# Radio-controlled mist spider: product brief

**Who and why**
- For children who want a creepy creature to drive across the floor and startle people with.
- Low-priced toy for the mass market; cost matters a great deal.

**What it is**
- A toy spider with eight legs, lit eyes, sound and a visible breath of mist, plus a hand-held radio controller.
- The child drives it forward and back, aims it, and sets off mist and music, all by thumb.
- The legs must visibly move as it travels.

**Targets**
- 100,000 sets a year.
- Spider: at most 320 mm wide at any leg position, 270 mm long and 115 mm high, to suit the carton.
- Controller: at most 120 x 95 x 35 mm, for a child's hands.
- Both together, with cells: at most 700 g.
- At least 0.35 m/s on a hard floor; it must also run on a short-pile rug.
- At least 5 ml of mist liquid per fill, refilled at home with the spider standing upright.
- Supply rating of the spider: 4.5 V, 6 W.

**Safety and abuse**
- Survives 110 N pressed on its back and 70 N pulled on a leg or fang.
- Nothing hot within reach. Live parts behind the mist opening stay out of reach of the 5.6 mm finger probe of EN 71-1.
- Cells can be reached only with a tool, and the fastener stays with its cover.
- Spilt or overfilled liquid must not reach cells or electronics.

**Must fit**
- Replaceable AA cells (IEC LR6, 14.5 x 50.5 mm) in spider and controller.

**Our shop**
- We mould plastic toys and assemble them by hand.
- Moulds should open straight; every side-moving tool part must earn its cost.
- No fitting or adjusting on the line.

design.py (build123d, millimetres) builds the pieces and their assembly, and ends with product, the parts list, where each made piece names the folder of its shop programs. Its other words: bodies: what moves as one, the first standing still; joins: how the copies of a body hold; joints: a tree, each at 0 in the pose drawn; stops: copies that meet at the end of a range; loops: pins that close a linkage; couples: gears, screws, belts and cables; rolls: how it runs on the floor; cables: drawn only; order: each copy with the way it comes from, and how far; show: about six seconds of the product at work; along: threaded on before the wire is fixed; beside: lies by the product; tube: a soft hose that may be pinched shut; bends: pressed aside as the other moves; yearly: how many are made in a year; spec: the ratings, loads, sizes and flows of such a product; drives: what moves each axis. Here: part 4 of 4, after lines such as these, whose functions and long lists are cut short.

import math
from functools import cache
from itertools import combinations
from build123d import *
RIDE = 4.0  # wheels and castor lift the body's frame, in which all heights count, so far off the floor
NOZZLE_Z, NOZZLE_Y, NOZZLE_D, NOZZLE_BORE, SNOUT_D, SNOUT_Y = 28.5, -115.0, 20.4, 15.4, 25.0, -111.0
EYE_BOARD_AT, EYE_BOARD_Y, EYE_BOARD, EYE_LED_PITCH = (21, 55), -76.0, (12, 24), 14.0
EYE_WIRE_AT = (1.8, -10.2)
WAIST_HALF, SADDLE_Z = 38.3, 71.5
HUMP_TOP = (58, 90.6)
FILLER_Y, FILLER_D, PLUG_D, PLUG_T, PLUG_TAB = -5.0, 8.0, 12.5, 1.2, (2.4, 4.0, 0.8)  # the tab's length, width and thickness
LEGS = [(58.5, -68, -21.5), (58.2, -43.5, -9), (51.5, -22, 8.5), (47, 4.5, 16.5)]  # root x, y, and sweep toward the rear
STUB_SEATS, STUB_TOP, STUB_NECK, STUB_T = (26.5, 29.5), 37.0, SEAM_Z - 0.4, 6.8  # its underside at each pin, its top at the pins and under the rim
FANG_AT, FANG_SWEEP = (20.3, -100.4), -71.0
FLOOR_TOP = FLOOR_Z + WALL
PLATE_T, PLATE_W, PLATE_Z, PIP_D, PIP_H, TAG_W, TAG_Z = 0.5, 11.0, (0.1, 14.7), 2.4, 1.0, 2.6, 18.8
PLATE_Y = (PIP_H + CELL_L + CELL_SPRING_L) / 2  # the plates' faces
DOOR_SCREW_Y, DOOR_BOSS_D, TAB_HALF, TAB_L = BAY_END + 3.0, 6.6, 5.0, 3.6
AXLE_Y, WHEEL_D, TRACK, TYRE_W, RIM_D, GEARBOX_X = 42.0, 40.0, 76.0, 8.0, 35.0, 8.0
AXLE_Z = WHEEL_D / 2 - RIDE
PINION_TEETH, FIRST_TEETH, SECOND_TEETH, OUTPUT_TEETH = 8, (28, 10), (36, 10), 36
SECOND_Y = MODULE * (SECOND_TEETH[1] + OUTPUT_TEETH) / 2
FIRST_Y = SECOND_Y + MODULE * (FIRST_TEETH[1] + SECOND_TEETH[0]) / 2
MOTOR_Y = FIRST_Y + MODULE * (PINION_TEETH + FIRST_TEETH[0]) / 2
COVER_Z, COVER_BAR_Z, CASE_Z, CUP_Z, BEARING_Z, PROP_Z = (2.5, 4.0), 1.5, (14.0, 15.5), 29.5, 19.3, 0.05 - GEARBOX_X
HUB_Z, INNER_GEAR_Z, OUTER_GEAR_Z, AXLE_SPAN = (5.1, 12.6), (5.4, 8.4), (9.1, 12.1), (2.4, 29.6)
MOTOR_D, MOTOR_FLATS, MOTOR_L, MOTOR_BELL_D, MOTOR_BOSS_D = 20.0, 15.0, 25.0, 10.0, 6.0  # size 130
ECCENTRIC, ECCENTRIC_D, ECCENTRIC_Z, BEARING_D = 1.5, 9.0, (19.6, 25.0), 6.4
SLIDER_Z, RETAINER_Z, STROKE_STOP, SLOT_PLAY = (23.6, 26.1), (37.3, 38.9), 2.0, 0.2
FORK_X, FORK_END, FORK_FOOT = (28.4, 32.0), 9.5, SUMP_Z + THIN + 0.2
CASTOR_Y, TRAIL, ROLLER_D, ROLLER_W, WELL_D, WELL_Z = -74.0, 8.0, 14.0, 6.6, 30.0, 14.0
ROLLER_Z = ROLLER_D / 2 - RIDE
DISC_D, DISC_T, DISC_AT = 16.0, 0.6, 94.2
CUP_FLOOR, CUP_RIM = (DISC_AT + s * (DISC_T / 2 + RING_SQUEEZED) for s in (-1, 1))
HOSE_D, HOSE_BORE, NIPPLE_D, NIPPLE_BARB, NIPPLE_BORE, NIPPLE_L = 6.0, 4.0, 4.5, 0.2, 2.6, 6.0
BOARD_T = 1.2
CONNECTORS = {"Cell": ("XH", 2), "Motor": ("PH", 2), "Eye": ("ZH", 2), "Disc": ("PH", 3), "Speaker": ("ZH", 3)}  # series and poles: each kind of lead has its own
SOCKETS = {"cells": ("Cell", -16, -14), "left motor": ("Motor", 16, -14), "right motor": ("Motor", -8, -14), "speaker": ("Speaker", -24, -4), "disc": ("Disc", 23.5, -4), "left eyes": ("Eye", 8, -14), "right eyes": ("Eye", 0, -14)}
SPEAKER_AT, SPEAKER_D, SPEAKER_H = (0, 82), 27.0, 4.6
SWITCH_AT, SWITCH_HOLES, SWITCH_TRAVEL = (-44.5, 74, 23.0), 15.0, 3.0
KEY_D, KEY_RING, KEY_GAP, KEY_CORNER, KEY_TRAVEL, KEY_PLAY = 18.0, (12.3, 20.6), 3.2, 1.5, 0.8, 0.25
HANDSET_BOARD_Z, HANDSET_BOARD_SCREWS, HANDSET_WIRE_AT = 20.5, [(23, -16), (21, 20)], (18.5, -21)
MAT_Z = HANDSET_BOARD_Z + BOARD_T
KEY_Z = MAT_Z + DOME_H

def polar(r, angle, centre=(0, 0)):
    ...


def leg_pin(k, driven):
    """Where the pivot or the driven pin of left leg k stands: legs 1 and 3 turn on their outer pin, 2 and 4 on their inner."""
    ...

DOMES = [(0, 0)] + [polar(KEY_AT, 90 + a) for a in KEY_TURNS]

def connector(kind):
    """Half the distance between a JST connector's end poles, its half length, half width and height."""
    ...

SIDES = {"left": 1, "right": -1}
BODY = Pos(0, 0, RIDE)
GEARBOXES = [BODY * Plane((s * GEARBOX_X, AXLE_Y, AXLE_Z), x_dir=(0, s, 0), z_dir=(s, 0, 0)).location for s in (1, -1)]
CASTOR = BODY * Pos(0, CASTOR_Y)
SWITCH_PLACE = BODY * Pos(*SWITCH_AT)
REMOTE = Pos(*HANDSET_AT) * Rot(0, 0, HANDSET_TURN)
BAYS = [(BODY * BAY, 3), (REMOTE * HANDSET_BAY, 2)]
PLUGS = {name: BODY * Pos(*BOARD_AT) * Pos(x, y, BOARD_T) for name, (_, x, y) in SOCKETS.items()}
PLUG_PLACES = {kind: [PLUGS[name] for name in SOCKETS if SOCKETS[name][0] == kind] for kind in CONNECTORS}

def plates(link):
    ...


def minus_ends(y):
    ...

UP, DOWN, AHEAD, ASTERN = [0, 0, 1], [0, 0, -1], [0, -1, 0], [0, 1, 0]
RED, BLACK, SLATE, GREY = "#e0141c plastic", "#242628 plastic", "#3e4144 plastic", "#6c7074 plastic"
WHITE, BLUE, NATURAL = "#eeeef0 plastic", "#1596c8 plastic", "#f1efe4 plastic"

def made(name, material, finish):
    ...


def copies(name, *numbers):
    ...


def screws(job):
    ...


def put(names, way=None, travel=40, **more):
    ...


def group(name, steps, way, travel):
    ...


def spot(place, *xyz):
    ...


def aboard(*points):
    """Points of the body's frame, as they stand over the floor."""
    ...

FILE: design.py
def lead(colour, *points, d=1.0):
    """A single insulated wire through these points."""
    p = [Vector(*q) for q in points]
    ways = [((p[min(k + 1, len(p) - 1)] - q).normalized() if k < len(p) - 1 else Vector()) + ((q - p[k - 1]).normalized() if k else Vector()) for k, q in enumerate(p)]
    return {"d": d, "finish": colour + " plastic", "through": [["frame", [round(v, 2) for v in q], [round(v, 2) for v in w.normalized()]] for q, w in zip(p, ways)]}


def into(socket, pole):
    """The last points of a wire that drops into one end pole of a plug."""
    x, _, _, height = connector(SOCKETS[socket][0])
    return [spot(PLUGS[socket], pole * x, 0, z) for z in (13, height + 2)]


def connectors(half):
    return [f"{kind} {half}-{n + 1}" for kind, places in PLUG_PLACES.items() for n in range(len(places))]


def gearbox_steps(n, side, s):
    inward, outward = [-s, 0, 0], [s, 0, 0]
    return [
        put(f"Gear cover-{n}"),
        put(copies("Gear pin", 2 * n - 1, 2 * n), outward, 20),
        put(f"Second gear-{n}", outward, 20),
        put(f"First gear-{n}", outward, 20),
        *group(f"{side} axle", [put(f"Axle-{n}"), put(f"Output gear-{n}", inward, 20)], outward, 20),
        put(f"Gear case-{n}", outward, 35),
        put(screws(f"{side} case"), inward, 15),
        *group(f"{side} motor", [put([f"Motor case-{n}", f"Motor rotor-{n}"]), put(f"Motor pinion-{n}", inward, 15)], outward, 30),
        *group(f"{side} wheel", [put(f"Wheel-{n}"), put(f"Tyre-{n}", outward, 15)], outward, 25),
    ]


# Each spring is soldered to the plate at its cell's minus end
SPRUNG = {"Link plate-1": 1, "Link plate-2": 2, "Terminal plate-2": 3, "Link plate-3": 4, "Terminal plate-4": 5}


def contact_steps(names):
    steps = []
    for name in names:
        if name in SPRUNG:
            along = [round(v, 3) for v in minus_ends(PLATE_Y)[SPRUNG[name] - 1].z_axis.direction]
            steps += group(name.lower(), [put(name), put(f"Cell spring-{SPRUNG[name]}", along, 10)], DOWN, 30)
        else:
            steps.append(put(name, DOWN, 30))
    return steps


def door_steps(name, n):
    """Its first driving threads the screw through the retaining washer, which then keeps it in the door."""
    bay = BAYS[n - 1][0]
    slide = Vector(spot(bay, 0, TAB_L - 1.2, 0)) - bay.position
    return [put(f"Retaining washer-{n}", DOWN, 15), put(name, path=[list(slide), [0, 0, -15]]), put(f"Door screw-{n}", DOWN, 15)]


bodies, joints, loops, couples, drives, stops, cables = {"frame": []}, [], [], [], [], [], []
for n, (side, s) in enumerate(SIDES.items(), 1):
    shafts = [("wheel", 0, [f"Wheel-{n}", f"Tyre-{n}", f"Axle-{n}", f"Output gear-{n}"]), ("second gear", SECOND_Y, [f"Second gear-{n}"]), ("first gear", FIRST_Y, [f"First gear-{n}"]), ("rotor", MOTOR_Y, [f"Motor rotor-{n}", f"Motor pinion-{n}"])]
    for name, height, members in shafts:
        bodies[f"{side} {name}"] = members
        joints.append({"name": f"{side} {name}", "type": "hinge", "on": "frame", "moves": f"{side} {name}", "at": spot(GEARBOXES[n - 1], 0, height, OUTER_GEAR_Z[1]), "axis": [1, 0, 0]})
    couples += [
        {"follows": f"{side} second gear", "drive": f"{side} wheel", "ratio": -OUTPUT_TEETH / SECOND_TEETH[1], "between": [f"Second gear-{n}", f"Output gear-{n}"]},
        {"follows": f"{side} first gear", "drive": f"{side} second gear", "ratio": -SECOND_TEETH[0] / FIRST_TEETH[1], "between": [f"First gear-{n}", f"Second gear-{n}"]},
        {"follows": f"{side} rotor", "drive": f"{side} first gear", "ratio": -FIRST_TEETH[0] / PINION_TEETH, "between": [f"Motor pinion-{n}", f"First gear-{n}"]},
    ]
    # 45.4:1 in three stages of 90%. With the drop in cells and bridge: 200 rpm (0.42 m/s) under the 8 mN m of a hard floor, about 170 rpm under the 22 of a rug,
    # 155 rpm under the rated 30 mN m, 32 mN m stalled at the limit of 0.4 A. A tyre slips at 27 mN m, and a leg held near its root can stall its motor.
    drives.append({"joint": f"{side} wheel", "by": [f"Motor case-{n}", f"Motor rotor-{n}"], "rated": 0.03, "peak": 0.032, "speed": 1200, "brake": False})
    slider = f"{side} slider"
    bodies[slider] = [f"{side.title()} slider-1"]
    joints.append({"name": slider, "type": "slide", "on": "frame", "moves": slider, "at": spot(BODY, s * leg_pin(3, 0)[0], leg_pin(3, 0)[1], sum(SLIDER_Z) / 2), "axis": ASTERN, "range": [-ECCENTRIC, ECCENTRIC]})
    loops.append({"between": [slider, f"{side} wheel"], "type": "slot", "along": UP, "at": [s * sum(FORK_X) / 2, AXLE_Y, RIDE + AXLE_Z + ECCENTRIC], "axis": [1, 0, 0]})
    for k in range(4):
        leg, (x, y), (u, v) = f"{side} leg {k + 1}", leg_pin(k, 0), leg_pin(k, 1)
        bodies[leg] = [f"{side.title()} leg-{k + 1}"]
        joints.append({"name": leg, "type": "hinge", "on": "frame", "moves": leg, "at": [s * x, y, RIDE + STUB_SEATS[k % 2]], "axis": UP, "range": [-7, 7]})
        loops.append({"between": [slider, leg], "type": "slot", "along": [1, 0, 0], "at": [s * u, v, RIDE + sum(SLIDER_Z) / 2], "axis": UP})
bodies.update({"castor": ["Castor fork-1", "Castor pin-1", "Roller pin-1"], "roller": ["Castor roller-1"], "switch knob": ["Switch knob-1"], "filler plug": ["Filler plug-1"]})
joints += [
    {"name": "castor swivel", "type": "hinge", "on": "frame", "moves": "castor", "at": spot(CASTOR, 0, 0, WELL_Z), "axis": UP},
    {"name": "roller", "type": "hinge", "on": "castor", "moves": "roller", "at": spot(CASTOR, 0, TRAIL, ROLLER_Z), "axis": [1, 0, 0]},
    {"name": "power switch", "type": "slide", "on": "frame", "moves": "switch knob", "at": spot(SWITCH_PLACE, 0, 0, 0), "axis": ASTERN, "range": [0, SWITCH_TRAVEL], "holds_by": ["Switch knob-1", "Switch body-1"]},
    {"name": "filler plug", "type": "slide", "on": "frame", "moves": "filler plug", "at": spot(BODY, 0, FILLER_Y, SADDLE_Z), "axis": UP, "range": [0, 12], "loose": True},
]
stops += [{"joint": "power switch", "at": at, "between": ["Switch knob-1", "Switch body-1"]} for at in (0, SWITCH_TRAVEL)]
PILLS = copies("Contact pill", *range(1, len(DOMES) + 1))
KEYS = dict(zip(("spin key", "forward key", "music key", "back key", "mist key"), ["Centre key-1", *copies("Arc key", 1, 2, 3, 4)]))
for (name, key), dome_at in zip(KEYS.items(), DOMES):
    bodies[name] = [key]
    joints.append({"name": name, "type": "slide", "on": "frame", "moves": name, "at": spot(REMOTE, *dome_at, KEY_Z), "axis": DOWN, "range": [0, KEY_TRAVEL]})
    stops += [{"joint": name, "at": 0, "between": [key, "Handset front-1"]}, {"joint": name, "at": KEY_TRAVEL, "between": [key, "Key mat-1"]}]

# Rails. VBAT: three AA cells, 4.5 V, 0.78 A running and 1.28 A with both motors stalled at their limit, through the slide switch (the only hard stop), guard Q4 and fuse F1.
#   +3V3: regulator U2 on the main board, 30 mA, for controller U1 and radio U3.
#   Handset: two AA cells, 3 V down to 2.2, 20 mA, through its own fuse F1; it has no switch, and sleeps until a key is pressed.
# Loads. Left and right motor: the bridges of U4 (1 A each), plugs J2 and J3, 0.15 A on a hard floor, limited to 0.4 A where a stall would take 0.8.
#   Speaker: sound chip U5 through transistor Q3 and 15 ohm in series, plug J4, 0.19 A and 0.3 W at the peaks. Mist disc: Q1 and tapped coil L1 at 108.7 kHz, plug J5, 0.2 A. Eyes: Q2, plugs J6 and J7, 30 mA each.
# The controllers' firmware (pairing, keys, the stop on loss of signal, the mist's timing) is loaded through test pads and isn't given here
# There are no brakes, encoders or sensors. Wires of 1.0 are 26 AWG, those of 0.8 are 28 AWG
PLUS_TAG, MINUS_TAG = (spot(place, 0, TAG_Z - 0.4, PLATE_T / 2) for place in plates(False)[:2])
SWITCH_PINS = [spot(SWITCH_PLACE, 0, y, 8) for y in (0, 3)]  # the common and the rear pin: it is drawn off, and slides rearward to go on
# All leads from the front pass along the centre line, between the two gearboxes
cables += [
    lead("red", PLUS_TAG, *aboard((-11, 9.5, 27.5), (-5, 16, 28), (-4, 28, 29), (-4, 50, 31), (-9, 58, 38), (-22, 60, 44), (-36, 65, 44), (-44, 72, 38)), SWITCH_PINS[0]),
    lead("red", SWITCH_PINS[1], *aboard((-44.5, 77, 38), (-38, 73, 48), (-24, 68, 51)), *into("cells", -1)),
    lead("black", MINUS_TAG, *aboard((9, -49.3, 26.5), (2.5, -43, 25), (1.5, -20, 24.5), (1.5, 6, 25), (3.5, 26, 29), (3.5, 50, 32), (0, 57, 42), (-10, 61, 48)), *into("cells", 1)),
]
for side, s in SIDES.items():
    for colour, pole in (("red", -1), ("black", 1)):
        x, y = s * (GEARBOX_X + CASE_Z[1] + MOTOR_L - 1.5), AXLE_Y - s * 4 * pole
        drop = into(f"{side} motor", pole)
        cables.append(lead(colour, *aboard((x, y, AXLE_Z + MOTOR_Y + MOTOR_FLATS / 2), (x, y + 1, 61), (x - s * 9, y + 12, 64 + s * pole), (drop[0][0] + s * 5, 65, 56)), *drop))
    for colour, pole in (("yellow", -1), ("blue", 1)):
        x, lane = s * EYE_BOARD_AT[0] + EYE_WIRE_AT[0] * pole, s * 3 + 0.6 * pole
        drop = into(f"{side} eyes", pole)
        z = EYE_BOARD_AT[1] + EYE_WIRE_AT[1]
        cables.append(lead(colour, *aboard((x, EYE_BOARD_Y + BOARD_T, z), (x, -68, z), (lane + s * 8, -50, 45), (lane + s, -30, 42.5), (lane, -16, 41), (lane, 6, 41), (lane, 24, 46), (lane, 48, 49), (drop[0][0], 61, 51)), *drop))
    x, y = s * 0.6, -CUP_RIM - 0.55
    cables.append(lead("white", *aboard((x, -DISC_AT - DISC_T / 2, NOZZLE_Z + 4.6), (x, y + 0.3, NOZZLE_Z + 5.4), (x, y, NOZZLE_Z + 7.5), (x, y, 39.5), (s * 1.5, -92, 42.5), (s * 4.6, -78, 42), (s * 4.8, -55, 41), (s * 1.5, -32, 40.5), (s, -16, 40.5), (s, 6, 40.5), (s, 26, 53), (s + 2, 52, 58), (18 + s, 70, 60), (24 + s, 76, 52)), *into("disc", s), d=0.8))
    cables.append(lead("green", *aboard((-9, SPEAKER_AT[1] + 2 * s, FLOOR_TOP + 3), (-15, SPEAKER_AT[1] - 2 + 2 * s, 25), (-28, 77 + s, 25.5), (-33, 76 + s, 32), (-32, 76 + s, 44), (-27 + s, 76.6, 48 + s)), *into("speaker", s), d=0.8))
for colour, tag, s in zip(("red", "black"), plates(False)[2:], (1, -1)):
    cables.append(lead(colour, spot(tag, 0, TAG_Z - 0.4, PLATE_T / 2), *(spot(REMOTE, s * x, y, z) for x, y, z in ((7.4, -48, 22.2), (9, -36, 22.4), (14, -27, 22.6), (*HANDSET_WIRE_AT, MAT_Z))), d=0.8))

MOTOR = "brushed DC motor, size 130, 4.5 V, 9000 rpm at 1 mN m, with its 100 nF capacitor"
SWITCH = "panel slide switch, SPDT, 3 A, fixing holes 15 mm apart"
product = {
    "name": "Radio-controlled mist spider",
    "yearly": 100000,
    "pieces": {
        **made("Tub", "ABS", BLACK), **made("Head shell", "ABS", RED), **made("Abdomen shell", "ABS", RED), **made("Face", "ABS", SLATE), **made("Crest", "ABS", SLATE),
        **{k: v for side in ("Left", "Right") for piece, material, finish in (("lens", "PC", "#2cb8ff clear plastic"), ("cheek plate", "ABS", SLATE), ("band", "ABS", GREY), ("guns", "ABS", BLACK), ("strut", "ABS", SLATE), ("waist block", "ABS", BLACK), ("leg", "TPU", BLACK), ("slider", "acetal (POM)", NATURAL)) for k, v in made(f"{side} {piece}", material, finish).items()},
        **made("Cap", "ABS", SLATE), **made("Fang", "PA6", BLACK), **made("Leg retainer", "ABS", BLACK), **made("Cell door", "ABS", BLACK),
        **made("Gear case", "PA6", WHITE), **made("Gear cover", "PA6", WHITE), **made("Wheel", "PA6", BLACK), **made("Tyre", "TPE", "black rubber"), **made("Axle", "bolt steel 23MnB4", "nickel"),
        **made("First gear", "acetal (POM)", NATURAL), **made("Second gear", "PA6", NATURAL), **made("Output gear", "acetal (POM)", NATURAL),
        **made("Castor fork", "acetal (POM)", BLACK), **made("Castor roller", "PA6", BLACK), **made("Roller pin", "bolt steel 23MnB4", "nickel"), **made("Castor pin", "bolt steel 23MnB4", "nickel"),
        **made("Tank", "ABS", WHITE), **made("Filler cup", "ABS", WHITE), **made("Filler plug", "silicone", "#e0141c rubber"), **made("Wick", "felt", "white felt"),
        **made("Atomiser cup", "ABS", BLACK), **made("Atomiser clamp", "ABS", BLACK), **made("Wick spring", "stainless steel 304", "stainless steel"),
        **made("Link plate", "phosphor bronze", "nickel"), **made("Terminal plate", "phosphor bronze", "nickel"), **made("Cell spring", "spring steel", "nickel"),
        **made("Main board", "FR4", "green"), **made("Eye board", "FR4", "white"), **made("Handset board", "FR4", "green"),
        **made("Handset front", "ABS", WHITE), **made("Handset back", "ABS", WHITE), **made("Handset door", "ABS", WHITE),
        **made("Centre key", "ABS", BLUE), **made("Arc key", "ABS", BLUE), **made("Key mat", "silicone", "grey rubber"),
        "Motor case": {"bought": MOTOR, "finish": "zinc steel", "material": "steel", "grams": 16},
        "Motor rotor": {"bought": MOTOR, "finish": "steel", "material": "steel", "grams": 0.9},
        "Motor pinion": {"bought": "motor pinion, module 0.5, 8 teeth, no profile shift, for a 2 mm shaft", "finish": "brass", "material": "brass", "grams": 0.4},
        "Gear pin": {"bought": "ISO2338 2x14"},
        "Switch screw": {"bought": "TAPPING 2x5"},
        "Screw": {"bought": "TAPPING 2.3x8"},
        "Door screw": {"bought": "ISO7045 M2x6"},
        "Door insert": {"bought": "INSERT M2x4"},
        "Retaining washer": {"bought": "nylon screw-retaining washer for M2, 4 x 0.5", "finish": "white plastic", "material": "PA6", "grams": 0.01},
        "Disc ring": {"bought": "ORING 13x1.5", "finish": "white rubber", "material": "silicone"},  # 50 Shore A
        "Filler ring": {"bought": "ORING 10x1.5", "finish": "white rubber", "material": "silicone"},
        "Contact pill": {"bought": "conductive carbon-silicone pill 3 x 0.5", "finish": "black rubber", "material": "silicone", "grams": 0.01},
        "Cell": {"bought": "CELL AA", "grams": 23},
        "Hose": {"bought": "silicone hose 4 x 6", "finish": "clear", "material": "silicone", "grams": 1.2, "tube": HOSE_D},
        "Mist disc": {"bought": "piezo mesh atomiser disc 16 mm, 108.7 kHz, 1 W", "finish": "stainless steel", "material": "stainless steel", "grams": 0.6},
        "Speaker": {"bought": "speaker 27 mm, 8 ohm, 0.5 W", "finish": "zinc steel", "material": "steel", "grams": 5},
        "Switch body": {"bought": SWITCH, "finish": "zinc steel", "material": "steel", "grams": 0.9},
        "Switch knob": {"bought": SWITCH, "finish": "black plastic", "material": "PA6", "grams": 0.1},
        **{f"{kind} socket": {"bought": f"JST {name} header", "finish": "white plastic", "material": "PA6", "grams": 0.2} for kind, name in zip(CONNECTORS, ("B2B-XH-A 3 A", "B2B-PH-K 2 A", "B2B-ZR 1 A", "B3B-PH-K 2 A", "B3B-ZR 1 A"))},
        **{f"{kind} plug": {"bought": f"JST {name} plug", "finish": "white plastic", "material": "PA6", "grams": 0.2} for kind, name in zip(CONNECTORS, ("XHP-2 3 A", "PHR-2 2 A", "ZHR-2 1 A", "PHR-3 2 A", "ZHR-3 1 A"))},
        "Handset lamp": {"bought": "red indicator LED 3 mm, smoked, 2 V 5 mA", "finish": "#4a3030 plastic", "material": "acrylic", "grams": 0.1},
    },
    "bodies": bodies,
    "joins": [
        *([f"{side} {piece}-1", host, "glue"] for side in ("Left", "Right") for piece, host in (("lens", "Face-1"), ("cheek plate", "Head shell-1"), ("band", "Abdomen shell-1"), ("guns", "Abdomen shell-1"), ("strut", "Abdomen shell-1"), ("waist block", "Abdomen shell-1"))),
        ["Face-1", "Head shell-1", "glue"], ["Crest-1", "Head shell-1", "glue"], ["Cap-1", "Abdomen shell-1", "glue"], ["Cap-2", "Abdomen shell-1", "glue"],
        *([f"{a}-{n}", f"{b}-{n}", "press"] for n in (1, 2) for a, b in (("Output gear", "Axle"), ("Wheel", "Axle"), ("Tyre", "Wheel"), ("Motor pinion", "Motor rotor"))),
        *([plate, "Tub-1", "snap"] for plate in copies("Link plate", 1, 2) + copies("Terminal plate", 1, 2)),
        *([plate, "Handset back-1", "snap"] for plate in ["Link plate-3", *copies("Terminal plate", 3, 4)]),
        ["Door insert-1", "Tub-1", "press"], ["Door insert-2", "Handset back-1", "press"],  # set hot, so that the plastic flows into their knurls
        *(["Key mat-1", pill, "overmould"] for pill in PILLS),
        *([f"Gear pin-{k}", f"Gear cover-{(k + 1) // 2}", "press"] for k in (1, 2, 3, 4)), ["Fang-1", "Tub-1", "press"], ["Fang-2", "Tub-1", "press"],
        ["Roller pin-1", "Castor fork-1", "press"], ["Castor pin-1", "Castor fork-1", "press"],
        ["Tank-1", "Atomiser cup-1", "weld"], ["Hose-1", "Tank-1", "press"], ["Hose-1", "Filler cup-1", "press"],
        ["Speaker-1", "Tub-1", "glue"], ["Handset lamp-1", "Handset board-1", "solder"],
        *([f"Cell spring-{k}", plate, "solder"] for plate, k in SPRUNG.items()),
        *(join for socket, plug in zip(connectors("socket"), connectors("plug")) for join in ([socket, "Main board-1", "solder"], [plug, socket, "press"])),
    ],
    "joints": joints,
    "stops": stops,
    "loops": loops,
    "couples": couples,
    "drives": drives,
    "bends": [["Key mat-1", key] for key in KEYS.values()],
    "rolls": {"along": AHEAD, "wheels": [["left wheel", "Tyre-1"], ["right wheel", "Tyre-2"], ["roller", "Castor roller-1"]]},
    "cables": cables,
    "beside": ["Handset back-1"],
    "order": [
        put("Tub-1"), put("Door insert-1", DOWN, 20),
        *group("castor", [put("Castor roller-1"), put("Castor fork-1", UP, 20), put("Roller pin-1", [1, 0, 0], 15)], DOWN, 30),
        put("Castor pin-1", UP),
        put(["Switch body-1", "Switch knob-1"], UP), put(copies("Switch screw", 1, 2), UP), put("Speaker-1", UP),
        *contact_steps(copies("Link plate", 1, 2) + copies("Terminal plate", 1, 2)),
        # The sockets hold each slider, and the eccentric then sets it; each leg stands by itself in its socket and its slot until the retainer comes
        put(["Left slider-1", "Right slider-1"], UP), put(copies("Fang", 1, 2), UP),
        *(s for n, (side, way) in enumerate(SIDES.items(), 1) for s in group(f"{side} gearbox", gearbox_steps(n, side, way), UP, 60)),
        put(screws("gearboxes"), UP, 50),
        put(copies("Left leg", 1, 2, 3, 4) + copies("Right leg", 1, 2, 3, 4), UP, 60),
        put("Leg retainer-1", UP), put(screws("retainer"), UP),
        *group("mist unit", [
            put("Tank-1"), put("Wick spring-1", AHEAD, 25), *group("lid", [put("Atomiser cup-1"), put("Wick-1", ASTERN, 15)], AHEAD, 25),
            *(put(name, AHEAD, 25) for name in ("Disc ring-1", "Mist disc-1", "Disc ring-2", "Atomiser clamp-1")), put(screws("clamp"), AHEAD, 15),
            put("Hose-1", ASTERN, 15), put("Filler cup-1", ASTERN, 15), put("Filler ring-1", UP, 10)], UP, 50),
        put(screws("tank"), UP), put(screws("filler"), UP),
        *group("main board", [put("Main board-1"), put(connectors("socket"), UP, 15)], UP, 40), put(screws("board"), UP),
        put(connectors("plug"), UP, 30),
        *group("head", [
            put("Head shell-1"), put("Crest-1", UP, 20), put("Left cheek plate-1", [1, 0, 0], 25), put("Right cheek plate-1", [-1, 0, 0], 25),
            *group("face", [put("Face-1"), put(["Left lens-1", "Right lens-1"], ASTERN, 40)], AHEAD, 45),
            put(copies("Eye board", 1, 2), path=[[0, 15, 0], [0, 0, -40]]), put(screws("eyes"), ASTERN, 15)], UP, 80),
        put(screws("head"), DOWN, 50),
        *group("abdomen", [
            put("Abdomen shell-1"), put(["Left band-1", "Right band-1", "Cap-1", "Cap-2"], UP, 25), put(["Left guns-1", "Right guns-1", "Left strut-1", "Right strut-1"], UP, 25),
            put("Left waist block-1", [1, 0, 0], 20), put("Right waist block-1", [-1, 0, 0], 20)], UP, 80),
        put(screws("abdomen"), DOWN, 55), put("Filler plug-1", UP, 20),
        put(copies("Cell", 1, 2, 3), DOWN, 30), *door_steps("Cell door-1", 1),
        *group("handset", [
            put("Handset back-1"), put("Door insert-2", DOWN, 20), *contact_steps(["Link plate-3", "Terminal plate-3", "Terminal plate-4"]),
            *group("handset board", [put("Handset board-1"), put("Handset lamp-1", UP, 10)], UP, 20), put(screws("handset board"), UP, 15),
            *group("key mat", [put(PILLS), put("Key mat-1", UP, 10)], UP, 15), put(list(KEYS.values()), UP, 15), put("Handset front-1", UP, 25), put(screws("handset"), DOWN, 25),
            put(copies("Cell", 4, 5), DOWN, 25), *door_steps("Handset door-1", 2)], UP, 40),
    ],
    "show": [
        {"light": True, "move": {"power switch": SWITCH_TRAVEL}, "seconds": 0.5},
        {"move": {"back key": KEY_TRAVEL}, "seconds": 0.2},
        {"move": {"roll": -300, "castor swivel": 180}, "seconds": 2.4},
        {"move": {"back key": 0, "forward key": KEY_TRAVEL}, "seconds": 0.2},
        {"move": {"roll": 0, "castor swivel": 360}, "seconds": 2.4},
        {"move": {"forward key": 0, "mist key": KEY_TRAVEL}, "seconds": 0.3},
    ],
    # The loads are those of a toy's tests: 110 N pressed on its back, 70 N pulled on what stands out. The volts are the spider's; the handset has 3.
    "spec": {"grams": 530, "volts": 4.5, "watts": 6, "loads": [
        {"on": "Abdomen shell-1", "newtons": 110, "way": DOWN, "at": [0, HUMP_TOP[0], RIDE + HUMP_TOP[1]]},
        {"on": "Left leg-2", "newtons": 70, "way": [*polar(1, LEGS[1][2]), 0], "at": [*polar(60, LEGS[1][2], LEGS[1][:2]), RIDE + 38]},
        {"on": "Fang-1", "newtons": 70, "way": [*polar(1, FANG_SWEEP), 0], "at": [*polar(25, FANG_SWEEP, FANG_AT), RIDE + 24]},
    ]},
}
